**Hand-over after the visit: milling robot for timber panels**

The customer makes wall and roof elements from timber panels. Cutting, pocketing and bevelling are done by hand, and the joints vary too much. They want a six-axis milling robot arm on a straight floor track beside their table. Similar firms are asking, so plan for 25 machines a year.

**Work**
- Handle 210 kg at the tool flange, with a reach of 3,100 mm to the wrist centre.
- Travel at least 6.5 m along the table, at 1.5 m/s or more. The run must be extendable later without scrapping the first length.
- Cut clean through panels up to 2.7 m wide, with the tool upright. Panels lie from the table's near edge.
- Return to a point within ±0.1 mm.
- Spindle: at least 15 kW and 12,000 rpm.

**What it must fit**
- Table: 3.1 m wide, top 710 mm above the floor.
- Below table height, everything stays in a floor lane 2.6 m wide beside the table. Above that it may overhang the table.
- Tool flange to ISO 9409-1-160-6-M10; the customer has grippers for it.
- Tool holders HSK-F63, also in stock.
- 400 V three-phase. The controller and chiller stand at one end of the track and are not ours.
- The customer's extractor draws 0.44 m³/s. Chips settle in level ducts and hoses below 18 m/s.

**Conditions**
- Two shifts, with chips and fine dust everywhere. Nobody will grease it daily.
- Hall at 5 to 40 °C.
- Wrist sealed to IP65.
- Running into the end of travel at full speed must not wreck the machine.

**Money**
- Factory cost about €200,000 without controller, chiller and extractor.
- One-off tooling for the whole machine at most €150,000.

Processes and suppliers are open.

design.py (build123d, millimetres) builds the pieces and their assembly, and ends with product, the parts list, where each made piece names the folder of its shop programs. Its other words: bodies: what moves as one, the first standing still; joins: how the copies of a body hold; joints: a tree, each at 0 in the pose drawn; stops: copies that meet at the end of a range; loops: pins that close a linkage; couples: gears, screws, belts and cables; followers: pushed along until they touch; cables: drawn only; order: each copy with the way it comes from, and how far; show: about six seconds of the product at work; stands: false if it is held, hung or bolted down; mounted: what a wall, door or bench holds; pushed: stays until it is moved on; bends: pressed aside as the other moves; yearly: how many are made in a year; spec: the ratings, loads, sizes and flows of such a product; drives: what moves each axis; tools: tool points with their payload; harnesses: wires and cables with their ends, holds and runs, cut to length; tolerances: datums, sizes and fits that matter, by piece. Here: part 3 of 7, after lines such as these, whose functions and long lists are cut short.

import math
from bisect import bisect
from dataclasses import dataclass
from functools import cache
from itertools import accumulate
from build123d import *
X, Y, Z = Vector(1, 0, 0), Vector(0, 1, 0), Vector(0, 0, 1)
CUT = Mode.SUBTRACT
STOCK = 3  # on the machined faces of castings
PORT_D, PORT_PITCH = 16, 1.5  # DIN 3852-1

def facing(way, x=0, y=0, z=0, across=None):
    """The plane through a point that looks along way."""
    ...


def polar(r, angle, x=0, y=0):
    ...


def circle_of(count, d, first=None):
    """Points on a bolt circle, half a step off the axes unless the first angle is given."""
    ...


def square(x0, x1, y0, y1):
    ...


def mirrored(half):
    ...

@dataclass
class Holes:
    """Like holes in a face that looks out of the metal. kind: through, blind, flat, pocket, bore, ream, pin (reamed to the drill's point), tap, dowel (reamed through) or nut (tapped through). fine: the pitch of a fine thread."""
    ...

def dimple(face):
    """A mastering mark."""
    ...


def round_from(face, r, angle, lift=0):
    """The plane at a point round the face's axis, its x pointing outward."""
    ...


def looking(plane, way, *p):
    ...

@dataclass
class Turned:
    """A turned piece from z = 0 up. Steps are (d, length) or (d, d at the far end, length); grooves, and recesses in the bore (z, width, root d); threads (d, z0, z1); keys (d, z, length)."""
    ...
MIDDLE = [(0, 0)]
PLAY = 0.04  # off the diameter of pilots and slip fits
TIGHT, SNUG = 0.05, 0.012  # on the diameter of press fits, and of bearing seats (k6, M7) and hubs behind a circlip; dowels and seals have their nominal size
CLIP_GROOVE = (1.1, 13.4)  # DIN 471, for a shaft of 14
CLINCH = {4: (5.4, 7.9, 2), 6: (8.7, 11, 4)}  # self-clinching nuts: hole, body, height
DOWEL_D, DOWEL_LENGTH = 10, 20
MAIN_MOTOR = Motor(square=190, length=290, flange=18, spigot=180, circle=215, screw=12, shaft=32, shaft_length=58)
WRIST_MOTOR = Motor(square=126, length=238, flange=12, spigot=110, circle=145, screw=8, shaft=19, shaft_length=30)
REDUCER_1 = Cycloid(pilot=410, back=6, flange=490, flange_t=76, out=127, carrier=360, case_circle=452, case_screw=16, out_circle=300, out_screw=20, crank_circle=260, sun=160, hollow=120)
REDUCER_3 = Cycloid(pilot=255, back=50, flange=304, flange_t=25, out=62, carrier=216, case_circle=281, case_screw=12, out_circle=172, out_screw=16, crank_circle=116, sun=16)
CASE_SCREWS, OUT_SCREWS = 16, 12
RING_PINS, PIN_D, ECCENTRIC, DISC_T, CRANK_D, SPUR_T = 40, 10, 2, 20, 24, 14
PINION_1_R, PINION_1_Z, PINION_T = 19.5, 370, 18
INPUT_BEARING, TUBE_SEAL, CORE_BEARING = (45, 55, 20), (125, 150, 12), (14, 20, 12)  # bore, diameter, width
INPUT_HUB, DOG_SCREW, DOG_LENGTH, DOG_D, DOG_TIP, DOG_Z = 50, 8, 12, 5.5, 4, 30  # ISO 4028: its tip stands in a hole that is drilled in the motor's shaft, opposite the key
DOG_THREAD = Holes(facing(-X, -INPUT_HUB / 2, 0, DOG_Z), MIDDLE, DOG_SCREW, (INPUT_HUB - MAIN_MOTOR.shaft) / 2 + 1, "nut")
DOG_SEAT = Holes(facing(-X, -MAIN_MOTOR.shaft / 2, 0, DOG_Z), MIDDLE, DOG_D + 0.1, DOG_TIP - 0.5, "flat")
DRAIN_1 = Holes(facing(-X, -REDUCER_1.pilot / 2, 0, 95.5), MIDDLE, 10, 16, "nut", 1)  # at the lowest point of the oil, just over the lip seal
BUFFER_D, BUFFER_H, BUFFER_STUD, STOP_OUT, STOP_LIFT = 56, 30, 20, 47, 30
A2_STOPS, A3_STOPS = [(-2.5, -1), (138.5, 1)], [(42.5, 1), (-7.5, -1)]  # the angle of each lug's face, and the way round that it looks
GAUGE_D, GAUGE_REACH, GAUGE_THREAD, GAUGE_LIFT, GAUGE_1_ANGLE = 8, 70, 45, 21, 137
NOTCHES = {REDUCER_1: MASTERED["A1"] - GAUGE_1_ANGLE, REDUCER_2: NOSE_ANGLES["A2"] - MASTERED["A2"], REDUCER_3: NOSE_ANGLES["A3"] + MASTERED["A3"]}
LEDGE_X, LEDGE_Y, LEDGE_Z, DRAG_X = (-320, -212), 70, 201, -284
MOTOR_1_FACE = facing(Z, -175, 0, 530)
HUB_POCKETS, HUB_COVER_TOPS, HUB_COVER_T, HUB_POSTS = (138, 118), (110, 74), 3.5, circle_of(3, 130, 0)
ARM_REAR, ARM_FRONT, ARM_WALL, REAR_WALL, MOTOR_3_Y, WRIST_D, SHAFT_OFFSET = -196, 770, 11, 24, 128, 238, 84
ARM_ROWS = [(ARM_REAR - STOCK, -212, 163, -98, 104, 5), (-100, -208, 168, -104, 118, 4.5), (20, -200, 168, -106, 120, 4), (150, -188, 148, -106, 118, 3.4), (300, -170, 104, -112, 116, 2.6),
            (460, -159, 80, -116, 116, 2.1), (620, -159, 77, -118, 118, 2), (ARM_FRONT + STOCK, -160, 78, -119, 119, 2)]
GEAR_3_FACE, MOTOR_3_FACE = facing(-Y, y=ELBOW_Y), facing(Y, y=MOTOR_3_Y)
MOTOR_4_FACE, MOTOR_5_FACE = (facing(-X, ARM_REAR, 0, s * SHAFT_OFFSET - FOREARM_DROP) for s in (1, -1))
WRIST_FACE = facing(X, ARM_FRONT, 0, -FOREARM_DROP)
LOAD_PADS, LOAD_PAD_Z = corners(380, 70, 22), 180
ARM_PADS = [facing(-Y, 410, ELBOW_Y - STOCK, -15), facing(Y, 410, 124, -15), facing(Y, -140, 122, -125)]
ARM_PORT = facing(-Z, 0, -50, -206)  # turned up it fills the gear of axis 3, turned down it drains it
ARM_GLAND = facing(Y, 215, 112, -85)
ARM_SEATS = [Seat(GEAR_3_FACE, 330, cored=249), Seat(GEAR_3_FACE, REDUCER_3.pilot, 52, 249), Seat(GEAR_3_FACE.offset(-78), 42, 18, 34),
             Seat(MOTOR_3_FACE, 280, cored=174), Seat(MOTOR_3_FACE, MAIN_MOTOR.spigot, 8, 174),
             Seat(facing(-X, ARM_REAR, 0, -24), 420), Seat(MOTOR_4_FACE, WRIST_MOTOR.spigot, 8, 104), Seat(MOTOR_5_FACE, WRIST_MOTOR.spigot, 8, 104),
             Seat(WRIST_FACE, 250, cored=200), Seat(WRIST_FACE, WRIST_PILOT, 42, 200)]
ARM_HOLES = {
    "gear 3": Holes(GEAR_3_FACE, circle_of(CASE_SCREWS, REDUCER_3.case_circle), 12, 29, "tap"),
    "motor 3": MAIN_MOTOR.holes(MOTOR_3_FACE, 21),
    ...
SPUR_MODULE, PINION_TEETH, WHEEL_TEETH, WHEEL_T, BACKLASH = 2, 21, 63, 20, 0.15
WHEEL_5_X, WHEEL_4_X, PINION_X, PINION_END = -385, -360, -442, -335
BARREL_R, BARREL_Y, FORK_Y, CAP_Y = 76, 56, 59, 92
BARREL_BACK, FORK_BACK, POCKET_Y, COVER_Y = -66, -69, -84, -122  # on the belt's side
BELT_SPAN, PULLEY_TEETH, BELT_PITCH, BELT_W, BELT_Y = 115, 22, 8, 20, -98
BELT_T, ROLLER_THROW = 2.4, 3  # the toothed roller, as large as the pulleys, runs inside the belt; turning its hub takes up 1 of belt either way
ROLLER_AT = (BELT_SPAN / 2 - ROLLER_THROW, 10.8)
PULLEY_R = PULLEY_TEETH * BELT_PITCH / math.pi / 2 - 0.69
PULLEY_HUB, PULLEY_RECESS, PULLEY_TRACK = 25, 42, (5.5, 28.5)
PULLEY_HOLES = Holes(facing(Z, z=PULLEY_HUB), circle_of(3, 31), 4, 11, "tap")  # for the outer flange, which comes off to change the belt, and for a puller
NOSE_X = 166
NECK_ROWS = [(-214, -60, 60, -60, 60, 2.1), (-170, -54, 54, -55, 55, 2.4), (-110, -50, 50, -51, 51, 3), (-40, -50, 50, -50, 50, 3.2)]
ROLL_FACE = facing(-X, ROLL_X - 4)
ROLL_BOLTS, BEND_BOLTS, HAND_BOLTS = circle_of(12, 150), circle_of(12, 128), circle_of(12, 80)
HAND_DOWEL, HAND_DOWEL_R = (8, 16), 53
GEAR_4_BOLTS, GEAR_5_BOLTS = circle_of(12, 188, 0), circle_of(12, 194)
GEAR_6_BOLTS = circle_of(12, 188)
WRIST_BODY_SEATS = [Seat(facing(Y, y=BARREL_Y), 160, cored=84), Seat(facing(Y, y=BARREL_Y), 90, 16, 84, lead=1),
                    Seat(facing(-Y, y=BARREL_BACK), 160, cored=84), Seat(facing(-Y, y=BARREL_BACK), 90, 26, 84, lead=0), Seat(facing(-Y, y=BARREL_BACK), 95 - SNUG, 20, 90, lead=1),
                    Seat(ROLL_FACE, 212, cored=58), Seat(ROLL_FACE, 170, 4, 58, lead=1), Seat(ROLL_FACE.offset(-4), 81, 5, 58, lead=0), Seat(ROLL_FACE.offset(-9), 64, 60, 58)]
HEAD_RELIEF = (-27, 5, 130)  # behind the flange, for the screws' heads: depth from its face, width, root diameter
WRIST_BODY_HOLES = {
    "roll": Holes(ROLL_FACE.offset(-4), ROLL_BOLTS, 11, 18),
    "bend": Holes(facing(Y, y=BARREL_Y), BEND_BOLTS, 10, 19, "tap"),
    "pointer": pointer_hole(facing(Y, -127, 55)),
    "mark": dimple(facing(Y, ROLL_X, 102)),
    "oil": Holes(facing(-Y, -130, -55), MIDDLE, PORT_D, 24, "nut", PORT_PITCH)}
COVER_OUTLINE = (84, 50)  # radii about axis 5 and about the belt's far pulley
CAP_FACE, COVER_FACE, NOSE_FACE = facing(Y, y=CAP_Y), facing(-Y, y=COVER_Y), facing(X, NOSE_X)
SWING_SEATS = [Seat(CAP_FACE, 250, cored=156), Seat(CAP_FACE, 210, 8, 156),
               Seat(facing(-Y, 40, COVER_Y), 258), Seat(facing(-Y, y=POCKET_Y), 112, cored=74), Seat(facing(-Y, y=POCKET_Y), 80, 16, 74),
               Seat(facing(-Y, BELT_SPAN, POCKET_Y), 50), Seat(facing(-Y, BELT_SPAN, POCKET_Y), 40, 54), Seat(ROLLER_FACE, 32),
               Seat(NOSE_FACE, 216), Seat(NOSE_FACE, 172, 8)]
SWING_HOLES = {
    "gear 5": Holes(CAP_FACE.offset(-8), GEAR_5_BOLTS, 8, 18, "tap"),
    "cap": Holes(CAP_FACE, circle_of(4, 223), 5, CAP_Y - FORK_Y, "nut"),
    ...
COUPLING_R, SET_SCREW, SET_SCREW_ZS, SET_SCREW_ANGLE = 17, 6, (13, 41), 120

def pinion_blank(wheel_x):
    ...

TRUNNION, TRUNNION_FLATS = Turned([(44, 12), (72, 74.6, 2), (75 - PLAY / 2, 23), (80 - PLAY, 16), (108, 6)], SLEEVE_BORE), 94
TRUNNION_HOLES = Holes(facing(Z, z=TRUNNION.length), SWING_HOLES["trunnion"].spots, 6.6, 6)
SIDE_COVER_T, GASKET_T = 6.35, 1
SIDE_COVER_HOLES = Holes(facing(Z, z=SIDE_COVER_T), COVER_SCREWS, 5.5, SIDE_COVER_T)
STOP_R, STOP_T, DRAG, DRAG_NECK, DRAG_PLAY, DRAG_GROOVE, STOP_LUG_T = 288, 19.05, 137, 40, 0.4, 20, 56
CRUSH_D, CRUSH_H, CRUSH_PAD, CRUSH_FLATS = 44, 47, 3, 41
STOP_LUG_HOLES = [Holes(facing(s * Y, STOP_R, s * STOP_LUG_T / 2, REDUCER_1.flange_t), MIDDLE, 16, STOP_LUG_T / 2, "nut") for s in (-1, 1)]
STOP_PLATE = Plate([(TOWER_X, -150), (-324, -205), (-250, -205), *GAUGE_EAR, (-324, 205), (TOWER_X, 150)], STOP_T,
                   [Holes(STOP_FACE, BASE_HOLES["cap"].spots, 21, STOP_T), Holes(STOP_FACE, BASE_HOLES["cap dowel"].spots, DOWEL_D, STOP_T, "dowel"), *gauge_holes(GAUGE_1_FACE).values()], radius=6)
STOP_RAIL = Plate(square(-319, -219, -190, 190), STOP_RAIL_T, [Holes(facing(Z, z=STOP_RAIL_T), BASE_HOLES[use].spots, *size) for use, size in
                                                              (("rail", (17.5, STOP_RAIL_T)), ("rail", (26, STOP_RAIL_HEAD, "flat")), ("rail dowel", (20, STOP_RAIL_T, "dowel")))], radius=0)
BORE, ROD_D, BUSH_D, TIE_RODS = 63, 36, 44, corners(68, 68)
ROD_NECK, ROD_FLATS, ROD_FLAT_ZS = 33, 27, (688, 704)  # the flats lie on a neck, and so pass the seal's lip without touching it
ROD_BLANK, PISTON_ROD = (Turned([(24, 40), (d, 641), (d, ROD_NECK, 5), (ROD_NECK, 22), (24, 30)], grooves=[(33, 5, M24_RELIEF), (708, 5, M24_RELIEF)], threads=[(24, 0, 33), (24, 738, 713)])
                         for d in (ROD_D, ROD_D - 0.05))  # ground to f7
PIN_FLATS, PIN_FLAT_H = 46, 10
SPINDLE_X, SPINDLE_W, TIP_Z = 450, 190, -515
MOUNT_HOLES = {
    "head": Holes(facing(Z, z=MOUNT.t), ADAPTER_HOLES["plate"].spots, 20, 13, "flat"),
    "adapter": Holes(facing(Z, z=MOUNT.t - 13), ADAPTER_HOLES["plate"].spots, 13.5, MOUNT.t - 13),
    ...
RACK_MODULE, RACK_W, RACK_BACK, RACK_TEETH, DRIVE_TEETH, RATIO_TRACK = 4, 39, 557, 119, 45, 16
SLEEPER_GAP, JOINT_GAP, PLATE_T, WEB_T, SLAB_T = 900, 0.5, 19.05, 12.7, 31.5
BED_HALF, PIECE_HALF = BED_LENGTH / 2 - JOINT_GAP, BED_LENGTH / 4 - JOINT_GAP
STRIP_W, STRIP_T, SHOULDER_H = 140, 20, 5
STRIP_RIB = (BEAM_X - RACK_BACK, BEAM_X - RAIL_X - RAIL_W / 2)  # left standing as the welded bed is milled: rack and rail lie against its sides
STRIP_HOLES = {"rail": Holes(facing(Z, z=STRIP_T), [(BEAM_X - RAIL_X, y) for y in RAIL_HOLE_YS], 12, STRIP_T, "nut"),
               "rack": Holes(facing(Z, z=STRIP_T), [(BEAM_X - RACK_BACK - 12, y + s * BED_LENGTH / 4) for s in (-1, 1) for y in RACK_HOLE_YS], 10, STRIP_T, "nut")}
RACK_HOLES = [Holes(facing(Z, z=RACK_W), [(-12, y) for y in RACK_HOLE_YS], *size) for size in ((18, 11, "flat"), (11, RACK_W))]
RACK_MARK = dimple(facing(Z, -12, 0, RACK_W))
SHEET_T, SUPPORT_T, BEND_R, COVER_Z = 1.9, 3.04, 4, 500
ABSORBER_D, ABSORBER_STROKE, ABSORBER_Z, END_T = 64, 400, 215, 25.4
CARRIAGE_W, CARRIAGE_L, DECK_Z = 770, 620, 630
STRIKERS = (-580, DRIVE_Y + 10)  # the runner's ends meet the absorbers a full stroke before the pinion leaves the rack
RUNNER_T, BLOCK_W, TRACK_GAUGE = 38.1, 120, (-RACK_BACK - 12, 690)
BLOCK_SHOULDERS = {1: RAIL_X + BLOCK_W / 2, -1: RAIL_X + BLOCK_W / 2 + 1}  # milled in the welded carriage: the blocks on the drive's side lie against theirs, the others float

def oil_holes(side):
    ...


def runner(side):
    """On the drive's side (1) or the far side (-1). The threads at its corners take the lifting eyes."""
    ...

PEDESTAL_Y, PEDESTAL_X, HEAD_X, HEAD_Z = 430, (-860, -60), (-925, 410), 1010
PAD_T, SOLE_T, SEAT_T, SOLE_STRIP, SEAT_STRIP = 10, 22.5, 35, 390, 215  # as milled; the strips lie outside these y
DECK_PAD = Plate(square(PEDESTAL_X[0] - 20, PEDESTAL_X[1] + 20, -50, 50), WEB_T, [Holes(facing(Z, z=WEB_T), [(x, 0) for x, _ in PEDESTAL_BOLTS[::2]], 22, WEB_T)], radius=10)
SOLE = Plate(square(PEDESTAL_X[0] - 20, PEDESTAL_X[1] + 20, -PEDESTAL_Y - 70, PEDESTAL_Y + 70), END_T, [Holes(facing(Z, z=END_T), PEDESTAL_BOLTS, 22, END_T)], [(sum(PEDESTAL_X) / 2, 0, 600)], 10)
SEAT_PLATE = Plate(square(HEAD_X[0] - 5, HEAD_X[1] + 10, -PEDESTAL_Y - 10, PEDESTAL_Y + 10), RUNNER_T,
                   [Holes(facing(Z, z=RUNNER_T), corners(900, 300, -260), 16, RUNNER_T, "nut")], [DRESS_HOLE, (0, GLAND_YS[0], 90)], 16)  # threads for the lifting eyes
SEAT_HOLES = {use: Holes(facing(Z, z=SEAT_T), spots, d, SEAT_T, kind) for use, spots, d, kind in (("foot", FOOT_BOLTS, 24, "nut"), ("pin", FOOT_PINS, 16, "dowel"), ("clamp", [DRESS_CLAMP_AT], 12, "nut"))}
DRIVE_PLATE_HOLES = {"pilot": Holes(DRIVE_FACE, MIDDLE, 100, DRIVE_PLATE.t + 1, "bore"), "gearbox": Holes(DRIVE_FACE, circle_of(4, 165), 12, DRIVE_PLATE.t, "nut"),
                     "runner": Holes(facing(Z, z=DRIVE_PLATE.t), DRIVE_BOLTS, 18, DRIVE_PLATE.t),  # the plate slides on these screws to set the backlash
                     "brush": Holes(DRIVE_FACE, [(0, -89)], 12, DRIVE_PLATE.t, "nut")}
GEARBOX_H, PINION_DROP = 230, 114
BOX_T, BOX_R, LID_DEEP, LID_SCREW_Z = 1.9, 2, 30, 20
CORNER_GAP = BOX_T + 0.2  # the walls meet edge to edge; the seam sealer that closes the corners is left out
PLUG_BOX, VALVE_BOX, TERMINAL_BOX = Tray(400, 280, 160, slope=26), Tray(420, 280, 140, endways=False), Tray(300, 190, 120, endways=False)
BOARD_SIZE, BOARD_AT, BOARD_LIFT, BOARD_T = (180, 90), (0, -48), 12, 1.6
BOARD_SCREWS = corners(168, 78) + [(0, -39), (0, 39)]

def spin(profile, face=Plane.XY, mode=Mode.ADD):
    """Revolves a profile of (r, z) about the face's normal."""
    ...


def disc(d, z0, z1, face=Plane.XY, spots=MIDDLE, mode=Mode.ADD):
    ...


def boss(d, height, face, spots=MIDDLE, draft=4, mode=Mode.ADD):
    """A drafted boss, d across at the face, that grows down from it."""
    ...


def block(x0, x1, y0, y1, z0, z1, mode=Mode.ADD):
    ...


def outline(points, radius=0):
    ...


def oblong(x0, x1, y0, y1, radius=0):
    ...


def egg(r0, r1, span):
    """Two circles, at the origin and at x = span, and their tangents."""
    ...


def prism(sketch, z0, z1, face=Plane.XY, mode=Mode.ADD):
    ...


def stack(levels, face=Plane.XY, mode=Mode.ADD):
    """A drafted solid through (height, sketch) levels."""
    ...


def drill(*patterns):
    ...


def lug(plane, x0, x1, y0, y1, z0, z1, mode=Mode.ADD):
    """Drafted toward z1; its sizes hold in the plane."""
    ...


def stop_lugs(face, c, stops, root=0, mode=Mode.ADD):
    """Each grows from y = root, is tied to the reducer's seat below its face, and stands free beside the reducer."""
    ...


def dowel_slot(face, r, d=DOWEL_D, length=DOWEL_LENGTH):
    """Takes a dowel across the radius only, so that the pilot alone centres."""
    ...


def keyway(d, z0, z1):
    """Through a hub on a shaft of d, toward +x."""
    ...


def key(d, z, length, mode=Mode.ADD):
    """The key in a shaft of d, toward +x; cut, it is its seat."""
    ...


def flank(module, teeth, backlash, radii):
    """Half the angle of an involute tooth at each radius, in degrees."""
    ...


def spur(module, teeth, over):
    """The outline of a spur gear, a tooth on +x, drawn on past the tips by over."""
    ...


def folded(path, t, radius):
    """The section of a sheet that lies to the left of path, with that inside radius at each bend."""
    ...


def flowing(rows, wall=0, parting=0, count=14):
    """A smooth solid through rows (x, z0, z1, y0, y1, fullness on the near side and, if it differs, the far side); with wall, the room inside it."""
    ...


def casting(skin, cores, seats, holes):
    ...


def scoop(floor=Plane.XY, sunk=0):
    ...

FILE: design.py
def make_hub_cover(k):
    """Closes the pocket over the bolts of the shoulder (k = 0), flush with the scoop, or of the elbow; z = 0 is the pocket's floor."""
    r, top, t = HUB_POCKETS[k] - 0.5, HUB_COVER_TOPS[k], HUB_COVER_T
    with BuildPart() as room:
        disc(2 * (r - t), 0, top - t)
        if not k:
            scoop(sunk=t)
        disc(20, 0, top, spots=HUB_POSTS, mode=CUT)
    with BuildPart() as piece:
        spin([(0, 12), (r, 12), (r, top - 3), (r - 3, top), (0, top)])
        disc(20, 2, 12, spots=HUB_POSTS)
        if not k:
            scoop()
        add(room.part, mode=CUT)
        disc(12, 8, top, spots=HUB_POSTS, mode=CUT)
        disc(6.6, 2, 8, spots=HUB_POSTS, mode=CUT)
    return piece.part


def forearm_bosses(mode):
    spin([(0, STOCK), (156, STOCK), (160, -58), (136, -94), (0, -94)], GEAR_3_FACE, mode)
    boss(256, 40, MOTOR_3_FACE.offset(STOCK), draft=8, mode=mode)
    for pad in ARM_PADS:
        boss(38, 36, pad, draft=8, mode=mode)
    for x in sorted({x for x, _ in LOAD_PADS}):
        pad = [(x - 21, 0), (x - 18, -52), (x + 18, -52), (x + 21, 0), (x + 18, 52), (x - 18, 52)]
        prism(outline(pad), 108 if x > 0 else 135, LOAD_PAD_Z, mode=mode)
    prism(outline([(-19, 0), (-15, -66), (15, -66), (19, 0), (0, 10)]), ARM_PORT.origin.Z, -192, mode=mode)
    prism(outline([(-16, -34), (-14, -65), (14, -65), (16, -34)]), -193, -135, mode=mode)


@cache
def forearm_skin():
    with BuildPart() as skin:
        add(flowing(ARM_ROWS))
        forearm_bosses(Mode.ADD)
        stop_lugs(GEAR_3_FACE, REDUCER_3, A3_STOPS)
        lug(round_from(GEAR_3_FACE, REDUCER_3.stop_r, sum(angle for angle, _ in A3_STOPS) / 2, STOP_LIFT), -16, 0, -50, 50, -100, 20)  # the web between them
    return skin.part


@cache
def forearm_cores():
    rows = [(ARM_REAR + REAR_WALL, *ARM_ROWS[0][1:]), *ARM_ROWS[1:-1], (ARM_FRONT - 40, *ARM_ROWS[-1][1:])]
    with BuildPart() as core:
        add(flowing(rows, ARM_WALL))
        forearm_bosses(CUT)
        stop_lugs(GEAR_3_FACE, REDUCER_3, A3_STOPS[1:], -75, CUT)
        disc(200, -60, 90, WRIST_FACE)
        for face in (MOTOR_4_FACE, MOTOR_5_FACE):
            disc(104, -30, 70, face)
        spin([(0, 50), (122, 50), (124.5, STOCK), (124.5, -70), (116, -78), (17, -78), (17, -110), (0, -110)], GEAR_3_FACE)
        spin([(0, 50), (85, 50), (87, STOCK), (87, -60), (0, -60)], MOTOR_3_FACE)
        boss(46, 80, ARM_GLAND.offset(40), draft=2)
    return [core.part]


def make_forearm():
    return casting(forearm_skin(), forearm_cores(), ARM_SEATS, ARM_HOLES)


@cache
def wrist_body_skin():
    with BuildPart() as skin:
        add(flowing(NECK_ROWS, count=6))
        spin([(0, STOCK), (102, STOCK), (102, -8), (92, -24), (0, -24)], ROLL_FACE)
        spin([(0, BARREL_BACK - STOCK), (BARREL_R - 2, BARREL_BACK - STOCK), (BARREL_R, 0), (BARREL_R - 2, BARREL_Y + STOCK), (0, BARREL_Y + STOCK)], facing(Y))
        for name in ("oil", "pointer"):
            boss(28 if name == "oil" else 16, 14, WRIST_BODY_HOLES[name].face, draft=15)
    return skin.part


@cache
def wrist_body_cores():
    with BuildPart() as core:
        spin([(0, -95), (41, -95), (42, -47), (58, -30), (62, 0), (58, 26), (42, 47), (41, 95), (0, 95)], facing(Y))
        spin([(0, 30), (35, 30), (35, 160), (29, 172), (29, 290), (0, 290)], facing(-X))
    return [core.part]


def make_wrist_body():
    z, width, root = HEAD_RELIEF
    with BuildPart() as piece:
        add(casting(wrist_body_skin(), wrist_body_cores(), WRIST_BODY_SEATS, WRIST_BODY_HOLES))
        spin(square(root / 2, root, z, z + width), ROLL_FACE, CUT)
    return piece.part


@cache
def swing_skin():
    big, small = COVER_OUTLINE
    with BuildPart() as skin:
        stack([(0, egg(122, 62, 100)), (CAP_Y - 6, egg(120, 60, 100))], facing(Y))
        boss(236, 12, CAP_FACE.offset(STOCK))
        stack([(0, egg(big + 4, small + 3, BELT_SPAN)), (STOCK - COVER_Y, egg(big, small, BELT_SPAN))], facing(-Y))
        spin([(0, 70), (72, 70), (84, 112), (103, 140), (104, NOSE_X + STOCK), (0, NOSE_X + STOCK)], facing(X))
    return skin.part


@cache
def swing_cores():
    with BuildPart() as gap:
        tip = (68, 0)
        prism(outline([tip, polar(180, 55, *tip), (-150, 148), (-150, -148), polar(180, -55, *tip)]), FORK_BACK, FORK_Y, facing(Y))
        disc(2 * BARREL_R + 6, FORK_BACK, FORK_Y, facing(Y))
        disc(156, 0, CAP_Y + 30, facing(Y))
        disc(74, 0, -POCKET_Y + 10, facing(-Y))
        stack([(STOCK - POCKET_Y, egg(66, 33, BELT_SPAN)), (30 - COVER_Y, egg(68, 35, BELT_SPAN))], facing(-Y))
    with BuildPart() as chamber:
        prism(oblong(BELT_SPAN - 27, NOSE_X + 70, -27, 27, 26), -31, 31, facing(Y))
    return [gap.part, chamber.part]


def make_swing_housing():
    return casting(swing_skin(), swing_cores(), SWING_SEATS, SWING_HOLES)


# ================================================================ turned, milled, sawn and folded pieces
def make_turned(shape, *holes):
    with BuildPart() as piece:
        spin(shape.profile)
        for z, width, root in shape.grooves:
            spin(square(root / 2, root / 2 + 10, z, z + width), mode=CUT)
        for z, width, root in shape.recesses:
            disc(root, z, z + width, mode=CUT)
        for seat in shape.keys:
            key(*seat, CUT)
        for pattern in holes:
            drill(pattern)
    return piece.part


def make_plate(plate, *holes):
    with BuildPart() as piece:
        prism(outline(plate.points, plate.radius), 0, plate.t)
        for x, y, d in plate.windows:
            disc(d, 0, plate.t, spots=[(x, y)], mode=CUT)
        for pattern in (*plate.holes, *holes):
            drill(pattern)
    return piece.part


def make_bar(bar):
    with BuildPart() as piece:
        with BuildSketch(Plane.XY.offset(-bar.w)):
            if bar.shape == "tube":
                Circle(bar.w / 2)
                Circle(bar.w / 2 - bar.wall, mode=CUT)
            else:
                RectangleRounded(bar.w, bar.h, 2 * bar.wall)
                RectangleRounded(bar.w - 2 * bar.wall, bar.h - 2 * bar.wall, bar.wall, mode=CUT)
        extrude(amount=bar.length + 2 * bar.w)
        for z, mitre, keep in zip((0, bar.length), bar.mitres, (Keep.TOP, Keep.BOTTOM)):
            split(bisect_by=Plane((0, 0, z), z_dir=(-math.tan(math.radians(mitre)), 0, 1)), keep=keep)
        for pattern in bar.holes:
            drill(pattern)
    return piece.part


def make_channel(path, t, length, *holes):
    """Folded sheet: the section lies in x and z, and runs along y."""
    with BuildPart() as piece:
        prism(folded(path, t, BEND_R), -length / 2, length / 2, facing(-Y))
        drill(*holes)
    return piece.part


def make_tray(tray, *holes):
    relief, (x, y) = BOX_R + BOX_T + 0.5, (tray.w / 2, tray.h / 2)
    lows = {s: tray.rim(s * y - BOX_T * (s > 0)) for s in (-1, 1)}
    with BuildPart() as piece:
        prism(folded(mirrored([(-x, relief + 2), (-x, 0)]), BOX_T, BOX_R), relief - y, y - relief, facing(-Y))
        prism(folded([(-y, lows[-1]), (-y, 0), (y, 0), (y, lows[1])], BOX_T, BOX_R), relief - x, x - relief, facing(X))
        for s in (-1, 1):
            prism(oblong(s * y, s * (y - BOX_T), relief + 1, lows[s]), CORNER_GAP - x, x - CORNER_GAP, facing(X))
            edge = y - CORNER_GAP
            prism(outline([(-edge, relief + 1), (edge, relief + 1), (edge, tray.rim(edge)), (-edge, tray.rim(-edge))]), *sorted((s * x, s * (x - BOX_T))), facing(X))
        drill(*holes)
    return piece.part


def box_holes(tray, holes):
    return [*holes.values(), *tray.wall_holes((tray.lid_place * Pos(0, 0, LID_SCREW_Z)).position, CLINCH[4][0])]


def lid_holes(tray):
    return tray.lid.wall_holes(LID_SCREW_Z * Z, 5)


def make_box(tray, holes):
    return make_tray(tray, *box_holes(tray, holes))


def make_lid(tray):
    return make_tray(tray.lid, *lid_holes(tray))


def make_rail_strip():
    with BuildPart() as piece:
        block(-STRIP_W / 2, STRIP_W / 2, -BED_HALF, BED_HALF, 0, STRIP_T)
        block(*STRIP_RIB, -BED_HALF, BED_HALF, STRIP_T, STRIP_T + SHOULDER_H)
        drill(*STRIP_HOLES.values())
    return piece.part


def make_runner(side):
    with BuildPart() as piece:
        add(make_plate(runner(side), *oil_holes(side).values()))
        block(-side * BLOCK_SHOULDERS[side], 0, *STRIKERS, 0, RUNNER_T - SLAB_T, CUT)
    return piece.part


def make_faced(plate, y, z0, z1, *holes):
    """With a strip milled off from z0 to z1 along each side, outside y."""
    with BuildPart() as piece:
        add(make_plate(plate, *holes))
        for s in (-1, 1):
            block(HEAD_X[0] - 20, HEAD_X[1] + 20, s * y, s * CARRIAGE_L, z0, z1, CUT)
    return piece.part


def make_deck_pad():
    return make_faced(DECK_PAD, 0, PAD_T, DECK_PAD.t)


def make_pedestal_sole():
    return make_faced(SOLE, SOLE_STRIP, 0, SOLE.t - SOLE_T)


def make_seat_plate():
    return make_faced(SEAT_PLATE, SEAT_STRIP, SEAT_T, SEAT_PLATE.t, *SEAT_HOLES.values())

def make_rack():
    m, pitch, slope = RACK_MODULE, math.pi * RACK_MODULE, math.tan(math.radians(20))
    half = pitch / 4 + BACKLASH / 2
    gap = outline([(-RACK_W - 1, -half - (m + 1) * slope), (2.25 * m - RACK_W, 1.25 * m * slope - half), (2.25 * m - RACK_W, half - 1.25 * m * slope), (-RACK_W - 1, half + (m + 1) * slope)])
    with BuildPart() as piece:
        with BuildSketch():
            add(oblong(-RACK_W, 0, -PIECE_HALF, PIECE_HALF))
            with GridLocations(0, pitch, 1, RACK_TEETH + 1):
                add(gap, mode=CUT)
        extrude(amount=RACK_W)
        drill(*RACK_HOLES, RACK_MARK)
    return piece.part


def teeth_on(module, teeth, z0, z1):
    with BuildSketch() as gaps:
        Circle(module * (teeth / 2 + 2))
        add(spur(module, teeth, 0.2), mode=CUT)
    prism(gaps.sketch, z0, z1, mode=CUT)


def make_wheel(blank, module, teeth):
    with BuildPart() as piece:
        spin(blank.profile)
        teeth_on(module, teeth, 0, blank.outer[0][1])
        keyway(blank.inner[0][0], 0, blank.length)
    return piece.part


def make_pinion_shaft(wheel_x):
    with BuildPart() as piece:
        add(make_turned(pinion_blank(wheel_x)))
        teeth_on(SPUR_MODULE, PINION_TEETH, wheel_x - 1 - PINION_X, wheel_x + WHEEL_T + 1 - PINION_X)
    return piece.part


def eye_holes(eye, flat):
    r, middle = eye.outer[0][0] / 2, eye.length / 2
    return [Holes(facing(X, r, 0, middle), MIDDLE, 40, r - flat, "pocket"), Holes(facing(X, flat, 0, middle), MIDDLE, 24, flat - 17, "nut")]


def make_eye(eye, flat):
    return make_turned(eye, *eye_holes(eye, flat))


def make_pin(pin, flats=PIN_FLATS):
    with BuildPart() as piece:
        spin(pin.profile)
        for s in (-1, 1):
            block(-40, 40, s * flats / 2, s * 40, pin.length - PIN_FLAT_H, pin.length, CUT)
    return piece.part


def make_piston_rod():
    with BuildPart() as piece:
        add(make_turned(PISTON_ROD))
        for s in (-1, 1):
            block(s * ROD_FLATS / 2, s * ROD_D, -ROD_D, ROD_D, *ROD_FLAT_ZS, CUT)
    return piece.part


def make_trunnion():
    with BuildPart() as piece:
        add(make_turned(TRUNNION, TRUNNION_HOLES))
        for s in (-1, 1):
            block(-60, 60, s * TRUNNION_FLATS / 2, s * 60, *TRUNNION.span(4), CUT)
    return piece.part


def drag_slot():
    with BuildSketch() as slot, Locations((DRAG_X, 0)):
        SlotCenterToCenter(2 * DRAG, DRAG_NECK + 2 * DRAG_PLAY, rotation=90)
    return slot.sketch


def make_stop_plate():
    with BuildPart() as piece:
        add(make_plate(STOP_PLATE))
        prism(drag_slot(), 0, STOP_PLATE.t, mode=CUT)
    return piece.part


def make_stop_rail():
    with BuildPart() as piece:
        add(make_plate(STOP_RAIL))
        prism(drag_slot(), STOP_RAIL.t - DRAG_GROOVE, STOP_RAIL.t, mode=CUT)
    return piece.part


def make_side_cover(t=SIDE_COVER_T):
    with BuildPart() as piece:
        prism(egg(*COVER_OUTLINE, BELT_SPAN), 0, t)
        drill(SIDE_COVER_HOLES)
    return piece.part


def make_cover_gasket():
    with BuildPart() as piece:
        add(make_side_cover(GASKET_T))
        prism(egg(68, 35, BELT_SPAN), 0, GASKET_T, mode=CUT)
    return piece.part


def make_resolver_board():
    with BuildPart() as piece:
        block(-BOARD_SIZE[0] / 2, BOARD_SIZE[0] / 2, -BOARD_SIZE[1] / 2, BOARD_SIZE[1] / 2, 0, BOARD_T)
        disc(3.2, 0, BOARD_T, spots=BOARD_SCREWS, mode=CUT)
    return piece.part


# ================================================================ bought motors and gear units
def octagon(across):
    with BuildSketch() as shape:
        RegularPolygon(across / 2, 8, major_radius=False, rotation=22.5)
        fillet(shape.vertices(), across / 16)
    return shape.sketch


def motor_sockets(m):
    """The mouths of the power and resolver sockets: straight on the main motors, angled rearward on the wrist motors."""
    if m == MAIN_MOTOR:
        return [facing(X, m.square / 2 + 26, 0, -f * m.length) for f in (0.62, 0.84)]
    return [facing(-Z, m.square / 2 + 17, y, -0.74 * m.length) for y in (-16, 16)]


def make_motor_housing(m):
    w, n = m.square, m.length
    with BuildPart() as piece:
        prism(oblong(-w / 2, w / 2, -w / 2, w / 2, w / 7), -m.flange, 0)
        disc(m.spigot - PLAY, 0, 3.5)
        prism(octagon(w - 3), -0.9 * n, -m.flange)
        for z0, z1 in ((-0.52 * n, -m.flange), (-0.76 * n, -0.52 * n - 2), (-0.92 * n, -0.76 * n - 2)):
            prism(octagon(w - 0.5), z0, z1)
        boss(0.8 * w, 0.09 * n, facing(-Z, z=-n), draft=8)
        disc(0.07 * w, -0.945 * n, -0.91 * n, spots=circle_of(4, 0.93 * w))  # the heads of its tie screws
        disc(0.035 * w, -0.945 * n, -0.93 * n, spots=circle_of(4, 0.93 * w), mode=CUT)
        for mouth, d in zip(motor_sockets(m), (44 if m == MAIN_MOTOR else 26, 26)):
            disc(d, -30 if m == MAIN_MOTOR else -44, 0, mouth)
            if m == WRIST_MOTOR:
                block(w / 2 - 2, mouth.origin.X, mouth.origin.Y - 10, mouth.origin.Y + 10, mouth.origin.Z + 18, mouth.origin.Z + 42)
            disc(d - 4, -1, 0, mouth, mode=CUT)
        r = m.shaft / 2 + 3.05
        spin([(0, 4), (r, 4), (r, -0.09 * n), (0.44 * w, -0.09 * n), (0.44 * w, -0.62 * n), (r, -0.62 * n), (r, -0.69 * n), (0.4 * w, -0.69 * n), (0.4 * w, -0.87 * n), (0.22 * w, -0.87 * n), (0.22 * w, -0.98 * n), (0, -0.98 * n)], mode=CUT)
        disc(m.screw * 1.125, -m.flange, 0, spots=circle_of(4, m.circle), mode=CUT)
    return piece.part


def make_motor_stator(m):
    with BuildPart() as piece:
        spin([(r * m.square, -z * m.length) for r, z in ((0.27, 0.17), (0.3, 0.17), (0.32, 0.11), (0.4, 0.11), (0.42, 0.17), (0.44, 0.17), (0.44, 0.54), (0.42, 0.54), (0.4, 0.6), (0.32, 0.6), (0.3, 0.54), (0.27, 0.54))])
    return piece.part


def make_motor_rotor(m):
    with BuildPart() as piece:
        disc(m.shaft, 0, m.shaft_length)
        disc(m.shaft + 6, -0.97 * m.length, 0)
        disc(m.shaft + 16, 0.1 - 0.62 * m.length, -0.1 - 0.09 * m.length)
        disc(0.54 * m.square - 2, -0.54 * m.length, -0.17 * m.length)
        key(m.shaft, m.shaft_length / 2 + 2, m.shaft_length - 10)
        if m == MAIN_MOTOR:
            drill(DOG_SEAT)
    return piece.part


def make_motor_brake(m):
    """Magnet body, armature and friction disc."""
    r, n = m.shaft / 2 + 3.3, m.length
    with BuildPart() as piece:
        spin(square(r, 0.38 * m.square, -0.85 * n, -0.69 * n))
        for z in (-0.79 * n, -0.83 * n):
            spin(square(0.33 * m.square, 0.4 * m.square, z, z + 3), mode=CUT)
    return piece.part


def make_motor_resolver(m):
    return make_ring(m.shaft + 7, 0.44 * m.square, -0.96 * m.length, -0.88 * m.length)


def crank_spots(c):
    return circle_of(3, c.crank_circle, 0)


def post_spots(c):
    return circle_of(3, max(c.crank_circle, 0.58 * c.carrier))


def spur_z(c):
    return 4 - c.back - SPUR_T


def make_reducer_case(c):
    low, high, nose = c.middle - DISC_T - 0.2, c.middle + DISC_T + 0.2, c.out - 14
    with BuildPart() as piece:
        disc(c.flange, 0, c.flange_t)
        if c.hollow:
            disc(44, c.flange_t - 34, c.flange_t, spots=circle_of(CASE_SCREWS, c.flange - 14, 0)[1:], mode=CUT)
            prism(oblong(c.pilot / 2 - 8, STOP_R + CRUSH_D / 2 + 4, -STOP_LUG_T / 2, STOP_LUG_T / 2, 2), c.flange_t - 30, c.flange_t + 30)
            prism(Rot(0, 0, -90) * outline(mirrored([(62, c.flange / 2 - 12), (STOP_LUG_T / 2, STOP_R - CRUSH_D / 2 - 4)])), c.flange_t - 30, c.flange_t)
        spin(Turned([(c.pilot - PLAY, c.back + nose)], edge=1).profile, Plane.XY.offset(-c.back))
        if c.hollow:
            drill(*STOP_LUG_HOLES, DRAIN_1)
        dowel_slot(facing(-Z), c.case_circle / 2)
        prism(outline([(-2, 0), (1, -3), (1, 3)]), 0, c.flange_t, round_from(Plane.XY, c.flange / 2, NOTCHES[c]), CUT)
        r = c.carrier / 2
        spin([(0, -c.back), (r + 10, -c.back), (r + 10, low), (r + 2, low), (r + 2, high), (r + 10, high), (r + 10, nose), (0, nose)], mode=CUT)
        disc(PIN_D, low, high, spots=circle_of(RING_PINS, c.carrier + 4, 0))
        disc(c.case_screw + 1.5, 0, c.flange_t, spots=circle_of(CASE_SCREWS, c.case_circle), mode=CUT)
    return piece.part


def carrier_holes(c):
    return Holes(facing(Z, z=c.out), circle_of(OUT_SCREWS, c.out_circle), c.out_screw, 1.75 * c.out_screw + 2, "nut")


def make_reducer_carrier(c):
    low, high = c.middle - DISC_T - 0.2, c.middle + DISC_T + 0.2
    with BuildPart() as piece:
        spin(Turned([(c.carrier - PLAY, c.out - high - 16.1)], edge=0.8).profile, Plane.XY.offset(high + 16.1))
        disc(c.carrier - 24.1, high, high + 17)
        disc(0.17 * c.carrier, low, high, spots=post_spots(c))
        disc(c.carrier - 24.1, low - 17, low)
        disc(c.carrier - 10, 6 - c.back, low - 16.1)
        disc(CRANK_D + 0.1, -c.back, high + 13, spots=crank_spots(c), mode=CUT)
        if c.hollow:
            spin([(0, -68), (TUBE_SEAL[0] / 2 - 1.5, -68), (TUBE_SEAL[0] / 2, -63), (TUBE_SEAL[0] / 2, high), (0, high)])
            disc(c.hollow - 4, -68, c.out, mode=CUT)
        else:
            disc(14.1, -c.back, 18.1 - c.back, mode=CUT)
        drill(carrier_holes(c))
        dowel_slot(facing(Z, z=c.out), c.out_circle / 2)
    return piece.part


def make_cycloid_disc(c, side):
    """About its own middle; side 1 stands toward +x, and -1 half a crank turn on."""
    ring, count, points = c.carrier / 2 + 2, (RING_PINS - 1) * 12, []
    for k in range(count + 1):
        t = 2 * math.pi * k / count
        way, swing = Vector(math.cos(t), math.sin(t)), Vector(math.cos(RING_PINS * t), math.sin(RING_PINS * t)) * side * ECCENTRIC
        points.append(way * ring - swing - (way * ring - swing * RING_PINS).normalized() * (PIN_D / 2 + 0.45))
    with BuildPart() as piece:
        with BuildSketch():
            make_face([Edge.make_three_point_arc(*points[k:k + 3]) for k in range(0, count, 2)])
        extrude(amount=DISC_T / 2, both=True)
        for d, spots in ((CRANK_D + 16.1, crank_spots(c)), (0.17 * c.carrier + 2 * ECCENTRIC + 2, post_spots(c)), (max(c.hollow + 12, 36), MIDDLE)):
            disc(d, -DISC_T, DISC_T, spots=spots, mode=CUT)
    return piece.part


def make_reducer_crank(c):
    """With its two eccentric roller bearings and its spur gear, which is drawn at its pitch circle."""
    with BuildPart() as piece:
        disc(CRANK_D, spur_z(c), c.middle + DISC_T + 12)
        disc(c.crank_circle - c.sun - 0.4, spur_z(c), spur_z(c) + SPUR_T)
        for s in (-1, 1):
            disc(CRANK_D + 16, c.middle + s * 0.1, c.middle + s * (DISC_T + 0.1), spots=[(s * ECCENTRIC, 0)])
    return piece.part


def make_main_bearing(c):
    return make_ring(c.carrier - 24, c.carrier + 20, -8, 7.9)


def make_lip_seal(c):
    return make_ring(c.carrier, c.carrier + 20, -10, 0)


def make_centre_gear():
    c = REDUCER_1
    with BuildPart() as piece:
        disc(c.sun - 0.4, -47.5, -0.1)
        disc(2 * (-MOTOR_1_FACE.origin.X - PINION_1_R) - 0.4, -38, -20)
        disc(TUBE_SEAL[0] + 0.1, -50, 0, mode=CUT)
    return piece.part


def make_input_gear(d, reach, tip, journal=0):
    """From the motor's face: a keyed sleeve, the pinion that ends at reach, and a journal beyond it (tip) or, hardened and ground for needles, before it."""
    with BuildPart() as piece:
        disc(INPUT_HUB, 4, 70)
        disc(30, 70, reach - PINION_T)
        disc(d - 0.4, reach - PINION_T, reach)
        if journal:
            spin(Turned([(journal - PLAY, 30)], edge=2).profile, Plane.XY.offset(reach - PINION_T - 35))
        if tip:
            disc(14, reach, reach + tip)
        disc(MAIN_MOTOR.shaft - TIGHT / 2, 0, MAIN_MOTOR.shaft_length, mode=CUT)
        keyway(MAIN_MOTOR.shaft, 0, MAIN_MOTOR.shaft_length)
        if tip or journal:
            drill(DOG_THREAD)
    return piece.part


def make_dog_screw():
    with BuildPart() as piece:
        disc(DOG_SCREW, DOG_TIP - DOG_LENGTH, 0)
        disc(DOG_D, -DOG_LENGTH, 0)
        prism(hexagon(DOG_SCREW / 2), -5, 0, mode=CUT)
    return piece.part


# The wrist's reducers: case, output and input as (r, z) profiles from the case's seat, with their holes
WRIST_REDUCERS = {
    4: {"case": ([(70, -46), (85.98, -46), (85.98, 0), (102, 0), (102, 14), (70, 14), (70, -6), (77, -6), (77, -22), (70, -22)], Holes(facing(Z, z=14), GEAR_4_BOLTS, 9, 14)),
        "output": ([(25.05, -45), (69.95, -45), (69.95, -21.9), (76.9, -21.9), (76.9, -6.1), (69.95, -6.1), (69.95, 15), (84.98, 15), (84.98, 38), (25.05, 38), (25.05, 0), (34, 0), (34, -30), (25.05, -30)], Holes(facing(Z, z=38), ROLL_BOLTS, 10, 20, "nut")),
        "input": [(19, -90), (25 + TIGHT / 2, -90), (25 + TIGHT / 2, -70), (30, -70), (30, -48), (25, -48), (25, -29.9), (33.9, -29.9), (33.9, -0.1), (25, -0.1), (25, 30), (19, 30)], "key": (50, -80, 18)},
    5: {"case": ([(75, -44), (88, -44), (88, -14), (104.98, -14), (104.98, 0), (75, 0), (75, -14), (81, -14), (81, -30), (75, -30)], Holes(facing(-Z, z=-14), GEAR_5_BOLTS, 9, 14)),
        "output": ([(17.05, -46), (74.95, -46), (74.95, -29.9), (80.9, -29.9), (80.9, -14.1), (74.95, -14.1), (74.95, 28), (44.98, 28), (44.98, 32), (28, 32), (28, 24), (17.05, 24), (17.05, -6), (26, -6), (26, -36), (17.05, -36)], Holes(facing(-Z, z=-46), BEND_BOLTS, 11, 74)),
        "input": [(0, -44), (17, -44), (17, -35.9), (25.9, -35.9), (25.9, -6.1), (17, -6.1), (17, 26), (14, 26), (14, 51), (0, 51)], "key": (28, 39, 20)},
    6: {"case": ([(10.05, -8), (85.98, -8), (85.98, 0), (104, 0), (104, 24), (85, 24), (85, 41), (60, 41), (60, 30), (68, 30), (68, 14), (60, 14), (60, 0), (10.05, 0)], Holes(facing(Z, z=24), GEAR_6_BOLTS, 9, 24)),
        "output": ([(22, 1), (59.95, 1), (59.95, 14.1), (67.9, 14.1), (67.9, 29.9), (59.95, 29.9), (59.95, 50), (11, 50), (11, 26), (22, 26)], Holes(facing(Z, z=50), HAND_BOLTS, 10, 20, "nut")),
        "input": [(0, -38), (7, -38), (7, -36.1), (6.7, -36.1), (6.7, -35), (7, -35), (7, -21), (10, -21), (10, 0.1), (21.9, 0.1), (21.9, 25.9), (0, 25.9)], "key": (14, -28, 12)}}


def make_wrist_reducer(axis, part):
    unit = WRIST_REDUCERS[axis]
    with BuildPart() as piece:
        if part == "input":
            spin(unit[part])
            key(*unit["key"])
        else:
            spin(unit[part][0])
            drill(unit[part][1])
        if (axis, part) == (6, "case"):
            drill(dimple(facing(X, 85, 0, 33)))
        if (axis, part) == (6, "output"):
            for s in (-1, 1):
                dowel_slot(unit[part][1].face, s * HAND_DOWEL_R, *HAND_DOWEL)
    return piece.part


def make_reducer_cover():
    """Shuts the back of the axis 5 reducer, and bears the end of its input shaft."""
    with BuildPart() as piece:
        spin([(0, -59), (88, -59), (88, -44), (82, -44), (82, -57), (15, -57), (15, -44.1), (0, -44.1)])
    return piece.part


def make_bevel_gear(size, bore, tight):
    """One of a mitre pair, its apex at the origin and a tooth on +x."""
    module, teeth, face, front, back = size
    r, virtual = module * teeth / 2, teeth * math.sqrt(2)
    small = 1 - face / (r * math.sqrt(2))
    heights = [h * module for h in (-1.4, -0.6, 0, 0.5, 1)]
    half = [h * math.sqrt(2) for h in flank(module, virtual, 2 * BACKLASH, [module * virtual / 2 + h for h in heights])]
    side = [(r + h / math.sqrt(2), (r + h / math.sqrt(2)) * math.tan(math.radians(a)), r - h / math.sqrt(2)) for h, a in zip(heights, half)]
    heel = [Vector(*p) for p in side] + [Vector(x, -y, z) for x, y, z in reversed(side)]
    tooth = Solid.make_loft([Wire.make_polygon([p * f for p in heel]) for f in (small + 0.01, 0.99)], ruled=True)
    root, deep = r - 1.25 * module / math.sqrt(2), r + 1.25 * module / math.sqrt(2)
    with BuildPart() as piece:
        spin([((bore - tight) / 2, front), (root * small - 0.5, front), (root * small, deep * small), (root, deep), (root - 2, deep + 2), (0.8 * bore + 2, deep + 2), (0.8 * bore + 2, back), ((bore - tight) / 2, back)])
        with PolarLocations(0, teeth):
            add(tooth)
        keyway(bore, 0, back)
    return piece.part


def belt_grooves(z0, z1):
    disc(5.2, z0, z1, spots=circle_of(PULLEY_TEETH, 2 * PULLEY_R - 1.4), mode=CUT)


def make_pulley():
    (low, high), bore, recess = PULLEY_TRACK, 7 - SNUG / 2, PULLEY_RECESS / 2
    with BuildPart() as piece:
        spin([(bore, 0), (14, 0), (14, low - 1.5), (30, low - 1.5), (30, low), (PULLEY_R, low), (PULLEY_R, high), (recess, high), (recess, PULLEY_HUB), (bore, PULLEY_HUB)])
        belt_grooves(low, high)
        keyway(14, 0, PULLEY_HUB)
        drill(PULLEY_HOLES)
    return piece.part


def belt_line(out):
    """Round both pulleys and the roller, so far out from the belt's inner face."""
    with BuildSketch() as shape:
        Polygon((0, 0), (BELT_SPAN, 0), ROLLER_AT, align=None)
        offset(amount=PULLEY_R + out)
    return shape.sketch


def make_belt():
    """Without its teeth."""
    with BuildPart() as piece:
        prism(belt_line(BELT_T), 0, BELT_W)
        prism(belt_line(0), 0, BELT_W, mode=CUT)
    return piece.part


ROLLER_SPAN, ROLLER_HUB, ROLLER_SEAT = (POCKET_Y - BELT_Y - 0.5, POCKET_Y - BELT_Y + BELT_W + 0.5), 24, 26


def make_roller_hub():
    """About its screw; the row of balls is drawn as a rib."""
    with BuildPart() as piece:
        disc(18, 0, ROLLER_SPAN[0])
        disc(ROLLER_HUB, *ROLLER_SPAN, spots=[(-ROLLER_THROW, 0)])
        disc(ROLLER_HUB + 8, ROLLER_SPAN[0] + 4, ROLLER_SPAN[1] - 4, spots=[(-ROLLER_THROW, 0)])
        disc(8.4, 0, ROLLER_SEAT, mode=CUT)
        disc(14, ROLLER_SEAT, ROLLER_SPAN[1], mode=CUT)
        disc(4, ROLLER_SEAT, ROLLER_SPAN[1], spots=[(-10.5, 0)], mode=CUT)  # for the pin spanner
    return piece.part


def make_roller():
    with BuildPart() as piece:
        add(make_ring(ROLLER_HUB + 0.1, 2 * PULLEY_R, *ROLLER_SPAN))
        belt_grooves(*ROLLER_SPAN)
        disc(ROLLER_HUB + 8.1, ROLLER_SPAN[0] + 3.95, ROLLER_SPAN[1] - 3.95, mode=CUT)
    return piece.part


def coupling_holes(bore):
    """A set screw a third of a turn from each key: at the end that is bored 19, and at the other."""
    return [Holes(looking(round_from(Plane.XY, COUPLING_R, SET_SCREW_ANGLE, z), X), MIDDLE, SET_SCREW, COUPLING_R - d / 2 + 0.8, "nut") for z, d in zip(SET_SCREW_ZS, (19, bore))]


def make_set_screw():
    with BuildPart() as piece:
        spin([(0, -SET_SCREW), (2.4, -SET_SCREW), (3, 0.6 - SET_SCREW), (3, 0), (0, 0)])
        prism(hexagon(3), -2.3, 0, mode=CUT)
    return piece.part


def make_coupling(bore):
    with BuildPart() as piece:
        spin([(9.5, 3), (12.5, 0), (COUPLING_R, 0), (COUPLING_R, 54), (bore / 2 + 1, 54), (bore / 2, 53), (bore / 2, 28), (5, 28), (5, 26), (9.5, 26)])
        keyway(19, 0, 26)
        keyway(bore, 28, 54)
        drill(*coupling_holes(bore))
    return piece.part


SHAFT_END_HOLE = Holes(facing(-Z, z=1 - PINION_DROP), MIDDLE, 16, 36, "nut")  # DIN 332 DS
GEARBOX_HOLES = MAIN_MOTOR.holes(facing(Z, z=GEARBOX_H), 20)


def make_gearbox_case():
    with BuildPart() as piece:
        disc(100 - PLAY, -30, 0)
        prism(oblong(-72, 72, -72, 72, 12), 0, 14)
        disc(138, 14, GEARBOX_H - 26)
        prism(oblong(-95, 95, -95, 95, 27), GEARBOX_H - 26, GEARBOX_H)
        spin([(0, -30), (25.05, -30), (25.05, 40), (55, 40), (55, 140), (30, 140), (30, GEARBOX_H - 5), (90, GEARBOX_H - 5), (90, GEARBOX_H), (0, GEARBOX_H)], mode=CUT)
        disc(13.5, 0, 14, spots=DRIVE_PLATE_HOLES["gearbox"].spots, mode=CUT)
        drill(GEARBOX_HOLES)
    return piece.part


def make_gearbox_output():
    with BuildPart() as piece:
        spin([(0, 1 - PINION_DROP), (20 + TIGHT / 2, 1 - PINION_DROP), (20 + TIGHT / 2, 60 - PINION_DROP), (25, 60 - PINION_DROP), (25, 40.1), (54.9, 40.1), (54.9, 139.9), (16, 139.9), (16, 99.9), (0, 99.9)])
        key(40, 30 - PINION_DROP, 50)
        drill(SHAFT_END_HOLE)
    return piece.part


SPINDLE_HOLES = Holes(facing(-X, -SPINDLE_W / 2), MOUNT_HOLES["spindle"].spots, 12, 22, "nut")
SPINDLE_SOCKETS = [facing(Z, x, y, 225) for x, y in ((40, -45), (30, 55), (-60, -22), (-60, -62), (-20, 20), (-20, 66))]  # power, signals, release and purge air, coolant in and out


def make_spindle_housing():
    w = SPINDLE_W / 2
    with BuildPart() as piece:
        prism(oblong(-w, w, -w, w, 16), -240, 175)
        prism(oblong(-w, w + 6, -w - 6, w + 6, 18), 175, 205)
        spin([(0, -240), (80, -240), (80, -262), (56, -276), (56, -290), (0, -290)])
        sockets(SPINDLE_SOCKETS)
        spin([(0, -290), (32.05, -290), (32.05, -190), (68, -190), (68, 90), (25.05, 90), (25.05, 150), (0, 150)], mode=CUT)
        back = facing(-X, -w, across=Z)
        (_, hole), (_, slot) = MOUNT_HOLES["spindle dowel"].spots
        drill(SPINDLE_HOLES, Holes(back, [(hole, 0)], DOWEL_D + PLAY / 2, DOWEL_LENGTH / 2 + 1, "flat"))
        dowel_slot(back, slot)
    return piece.part


def make_spindle_rotor():
    with BuildPart() as piece:
        spin([(19, -296), (32, -296), (32, -189.9), (41, -189.9), (41, 89.9), (25, 89.9), (25, 145), (0, 145), (0, -270), (17.7, -270)])
    return piece.part


def make_tool_holder():
    """HSK-F63 to DIN 69893, with an ER32 collet and nut."""
    with BuildPart() as piece:
        spin([(0, -271), (17.75, -271), (19, -296), (31.5, -296), (31.5, -310), (28, -314), (31.5, -318), (31.5, -322), (21, -322), (20, -372), (25, -372), (25, -390), (19, -396), (10, -396), (10, -346), (0, -346)])
    return piece.part


def make_cutter():
    with BuildPart() as piece:
        disc(20, TIP_Z, -346)
        for s in (-1, 1):
            prism(outline([(s * 2, 0), (s * 12, -s * 2), (s * 12, s * 10), (s * 2, s * 10)]), TIP_Z, TIP_Z + 80, mode=CUT)
    return piece.part


# ================================================================ other bought parts
def make_ring(bore, d, z0, z1):
    with BuildPart() as piece:
        spin(square(bore / 2, d / 2, z0, z1))
    return piece.part


def make_shaft_seal(bore, d, width):
    """Case, lip and dust lip; its open side, on z = 0, looks at the oil."""
    r, rim = bore / 2, d / 2
    with BuildPart() as piece:
        spin([(rim, 0), (rim, width), (r, width), (r, width - 1), (r + 0.8, width - 2), (r, 2), (r, 1), (r + 2.4, 0.5), (r + 2.4, width - 2), (rim - 1.5, width - 2), (rim - 1.5, 0)])
    return piece.part


def make_bearing(bore, d, width, ring):
    """The row of balls is drawn as one ring on the inner race."""
    shoulder, inner = (0.55 * bore + 0.45 * d) / 2, ring == "inner"
    with BuildPart() as piece:
        spin(square(*((bore / 2, shoulder) if inner else (shoulder + 0.2, d / 2)), 0, width))
        with Locations((0, 0, width / 2)):
            Torus(shoulder, 0.14 * (d - bore) + (0 if inner else 0.04), mode=Mode.ADD if inner else CUT)
    return piece.part


def make_o_ring(bore, cord):
    with BuildPart() as piece:
        Torus((bore + cord) / 2, cord / 2)
    return piece.part


def hexagon(across):
    with BuildSketch() as shape:
        RegularPolygon(across / 2, 6, major_radius=False)
    return shape.sketch


CAP_HEADS = {3: (5.5, 2.5), 4: (7, 3), 5: (8.5, 4), 6: (10, 5), 8: (13, 6), 10: (16, 8), 12: (18, 10), 16: (24, 14), 20: (30, 17)}


def make_screw(d, length):
    """ISO 4762; M24 is a hexagon bolt, ISO 4017."""
    with BuildPart() as piece:
        disc(d, -length, 0)
        if d in CAP_HEADS:
            disc(CAP_HEADS[d][0], 0, d)
            prism(hexagon(CAP_HEADS[d][1]), 0.45 * d, d, mode=CUT)
        else:
            prism(hexagon(36), 0, 15)
    return piece.part


def make_flange_screw():
    with BuildPart() as piece:
        spin([(0, -10), (3, -10), (3, 0), (7.1, 0), (7.1, 1.1), (4, 2.4), (0, 2.4)])
        prism(hexagon(10), 1, 6.6)
    return piece.part


def make_clinch_nut(d):
    hole, body, height = CLINCH[d]
    with BuildPart() as piece:
        spin([(d / 2, -0.9), (hole / 2, -0.9), (hole / 2, 0), (body / 2, 0), (body / 2, height), (d / 2, height)])
    return piece.part


def make_circlip():
    with BuildPart() as piece:
        disc(17.2, 0.05, 1.05)
        disc(3.6, 0.05, 1.05, spots=[(8.4, s * 2.3) for s in (-1, 1)])
        disc(1.7, 0, 2, spots=[(8.5, s * 2.3) for s in (-1, 1)], mode=CUT)
        disc(CLIP_GROOVE[1], 0, 2, mode=CUT)
        block(0, 12, -0.6, 0.6, 0, 2, CUT)
    return piece.part


def make_lid_gasket():
    w, h, y = PLUG_BOX.w / 2, PLUG_BOX.span / 2, -PLUG_BOX.overhang / 2
    with BuildPart() as piece:
        prism(oblong(-w, w, y - h, y + h, 3), BOX_T, BOX_T + 3)
        fillet(piece.edges().group_by(Axis.Z)[0], BOX_R)
        prism(oblong(8 - w, w - 8, y + 8 - h, y + h - 8), 0, 6, mode=CUT)
    return piece.part


def make_nut(d, high):
    with BuildPart() as piece:
        prism(hexagon(1.5 * d), 0, high)
        disc(d, 0, high, mode=CUT)
    return piece.part


def make_levelling_screw():
    with BuildPart() as piece:
        disc(20, -40, 0)
        prism(hexagon(10), -12, 0, mode=CUT)
    return piece.part


def make_rod(d, z0, z1):
    with BuildPart() as piece:
        disc(d, z0, z1)
    return piece.part


def make_diamond_pin(d):
    """Its round half is pressed in. The other bears on two lands only, across x, so it clocks a piece that a pilot or a round pin centres"""
    with BuildPart() as piece:
        disc(d + TIGHT / 2, 0, DOWEL_LENGTH / 2)
        disc(d - PLAY / 4, DOWEL_LENGTH / 2, DOWEL_LENGTH)
        chamfer([piece.edges().sort_by(Axis.Z)[end] for end in (0, -1)], 0.5)
        for s in (-1, 1):
            prism(outline([(s * u * d, v * d) for u, v in ((0.15, -0.5), (0.4, 0), (0.15, 0.5), (1, 0.5), (1, -0.5))]), DOWEL_LENGTH / 2, DOWEL_LENGTH, mode=CUT)
    return piece.part


def make_key(d, length):
    with BuildPart() as piece:
        key(d, 0, length)
    return piece.part


def make_plug():
    with BuildPart() as piece:
        spin([(0, -12), (8, -12), (8, 0), (10.5, 0), (10.5, 4), (0, 4)])
        prism(hexagon(8), -4, 4, mode=CUT)
    return piece.part


def make_taper_plug(d, length):
    with BuildPart() as piece:
        disc(d, -length, 0)
        prism(hexagon(d / 2), -length / 2, 0, mode=CUT)
    return piece.part


def make_core_plug():
    with BuildPart() as piece:
        spin([(0, 0), (54, 0), (54, -16), (58.4, -16), (57.8, 0), (64, 0), (64, 3), (0, 3)])
    return piece.part


def make_charging_valve():
    with BuildPart() as piece:
        disc(PORT_D, -12, 0)
        prism(hexagon(22), 0, 9)
        spin([(0, 9), (7, 9), (7, 16), (10, 16), (10, 32), (8, 34), (0, 34)])
    return piece.part


def make_gauge_cartridge(reach):
    """With its cap on, and its sprung pin drawn back."""
    with BuildPart() as piece:
        spin([(0, 1 - reach), (2, 3 - reach), (2, 8 - reach), (3, 8 - reach), (3, -16), (GAUGE_D / 2, -16), (GAUGE_D / 2, 0), (0, 0)])
        prism(hexagon(13), 0, 5)
        disc(12, 5, 15)
    return piece.part


ABSORBER_NOSE, ABSORBER_BODY, ABSORBER_NUT = 12, 526, 10


def make_absorber():
    """z = 0 is the inner face of the end plate."""
    with BuildPart() as piece:
        disc(ABSORBER_D, ABSORBER_NOSE - ABSORBER_BODY, ABSORBER_NOSE)
        disc(25, ABSORBER_NOSE, ABSORBER_NOSE + ABSORBER_STROKE)
        spin(Turned([(48, 28)], edge=2).profile, Plane.XY.offset(ABSORBER_NOSE + ABSORBER_STROKE))
    return piece.part
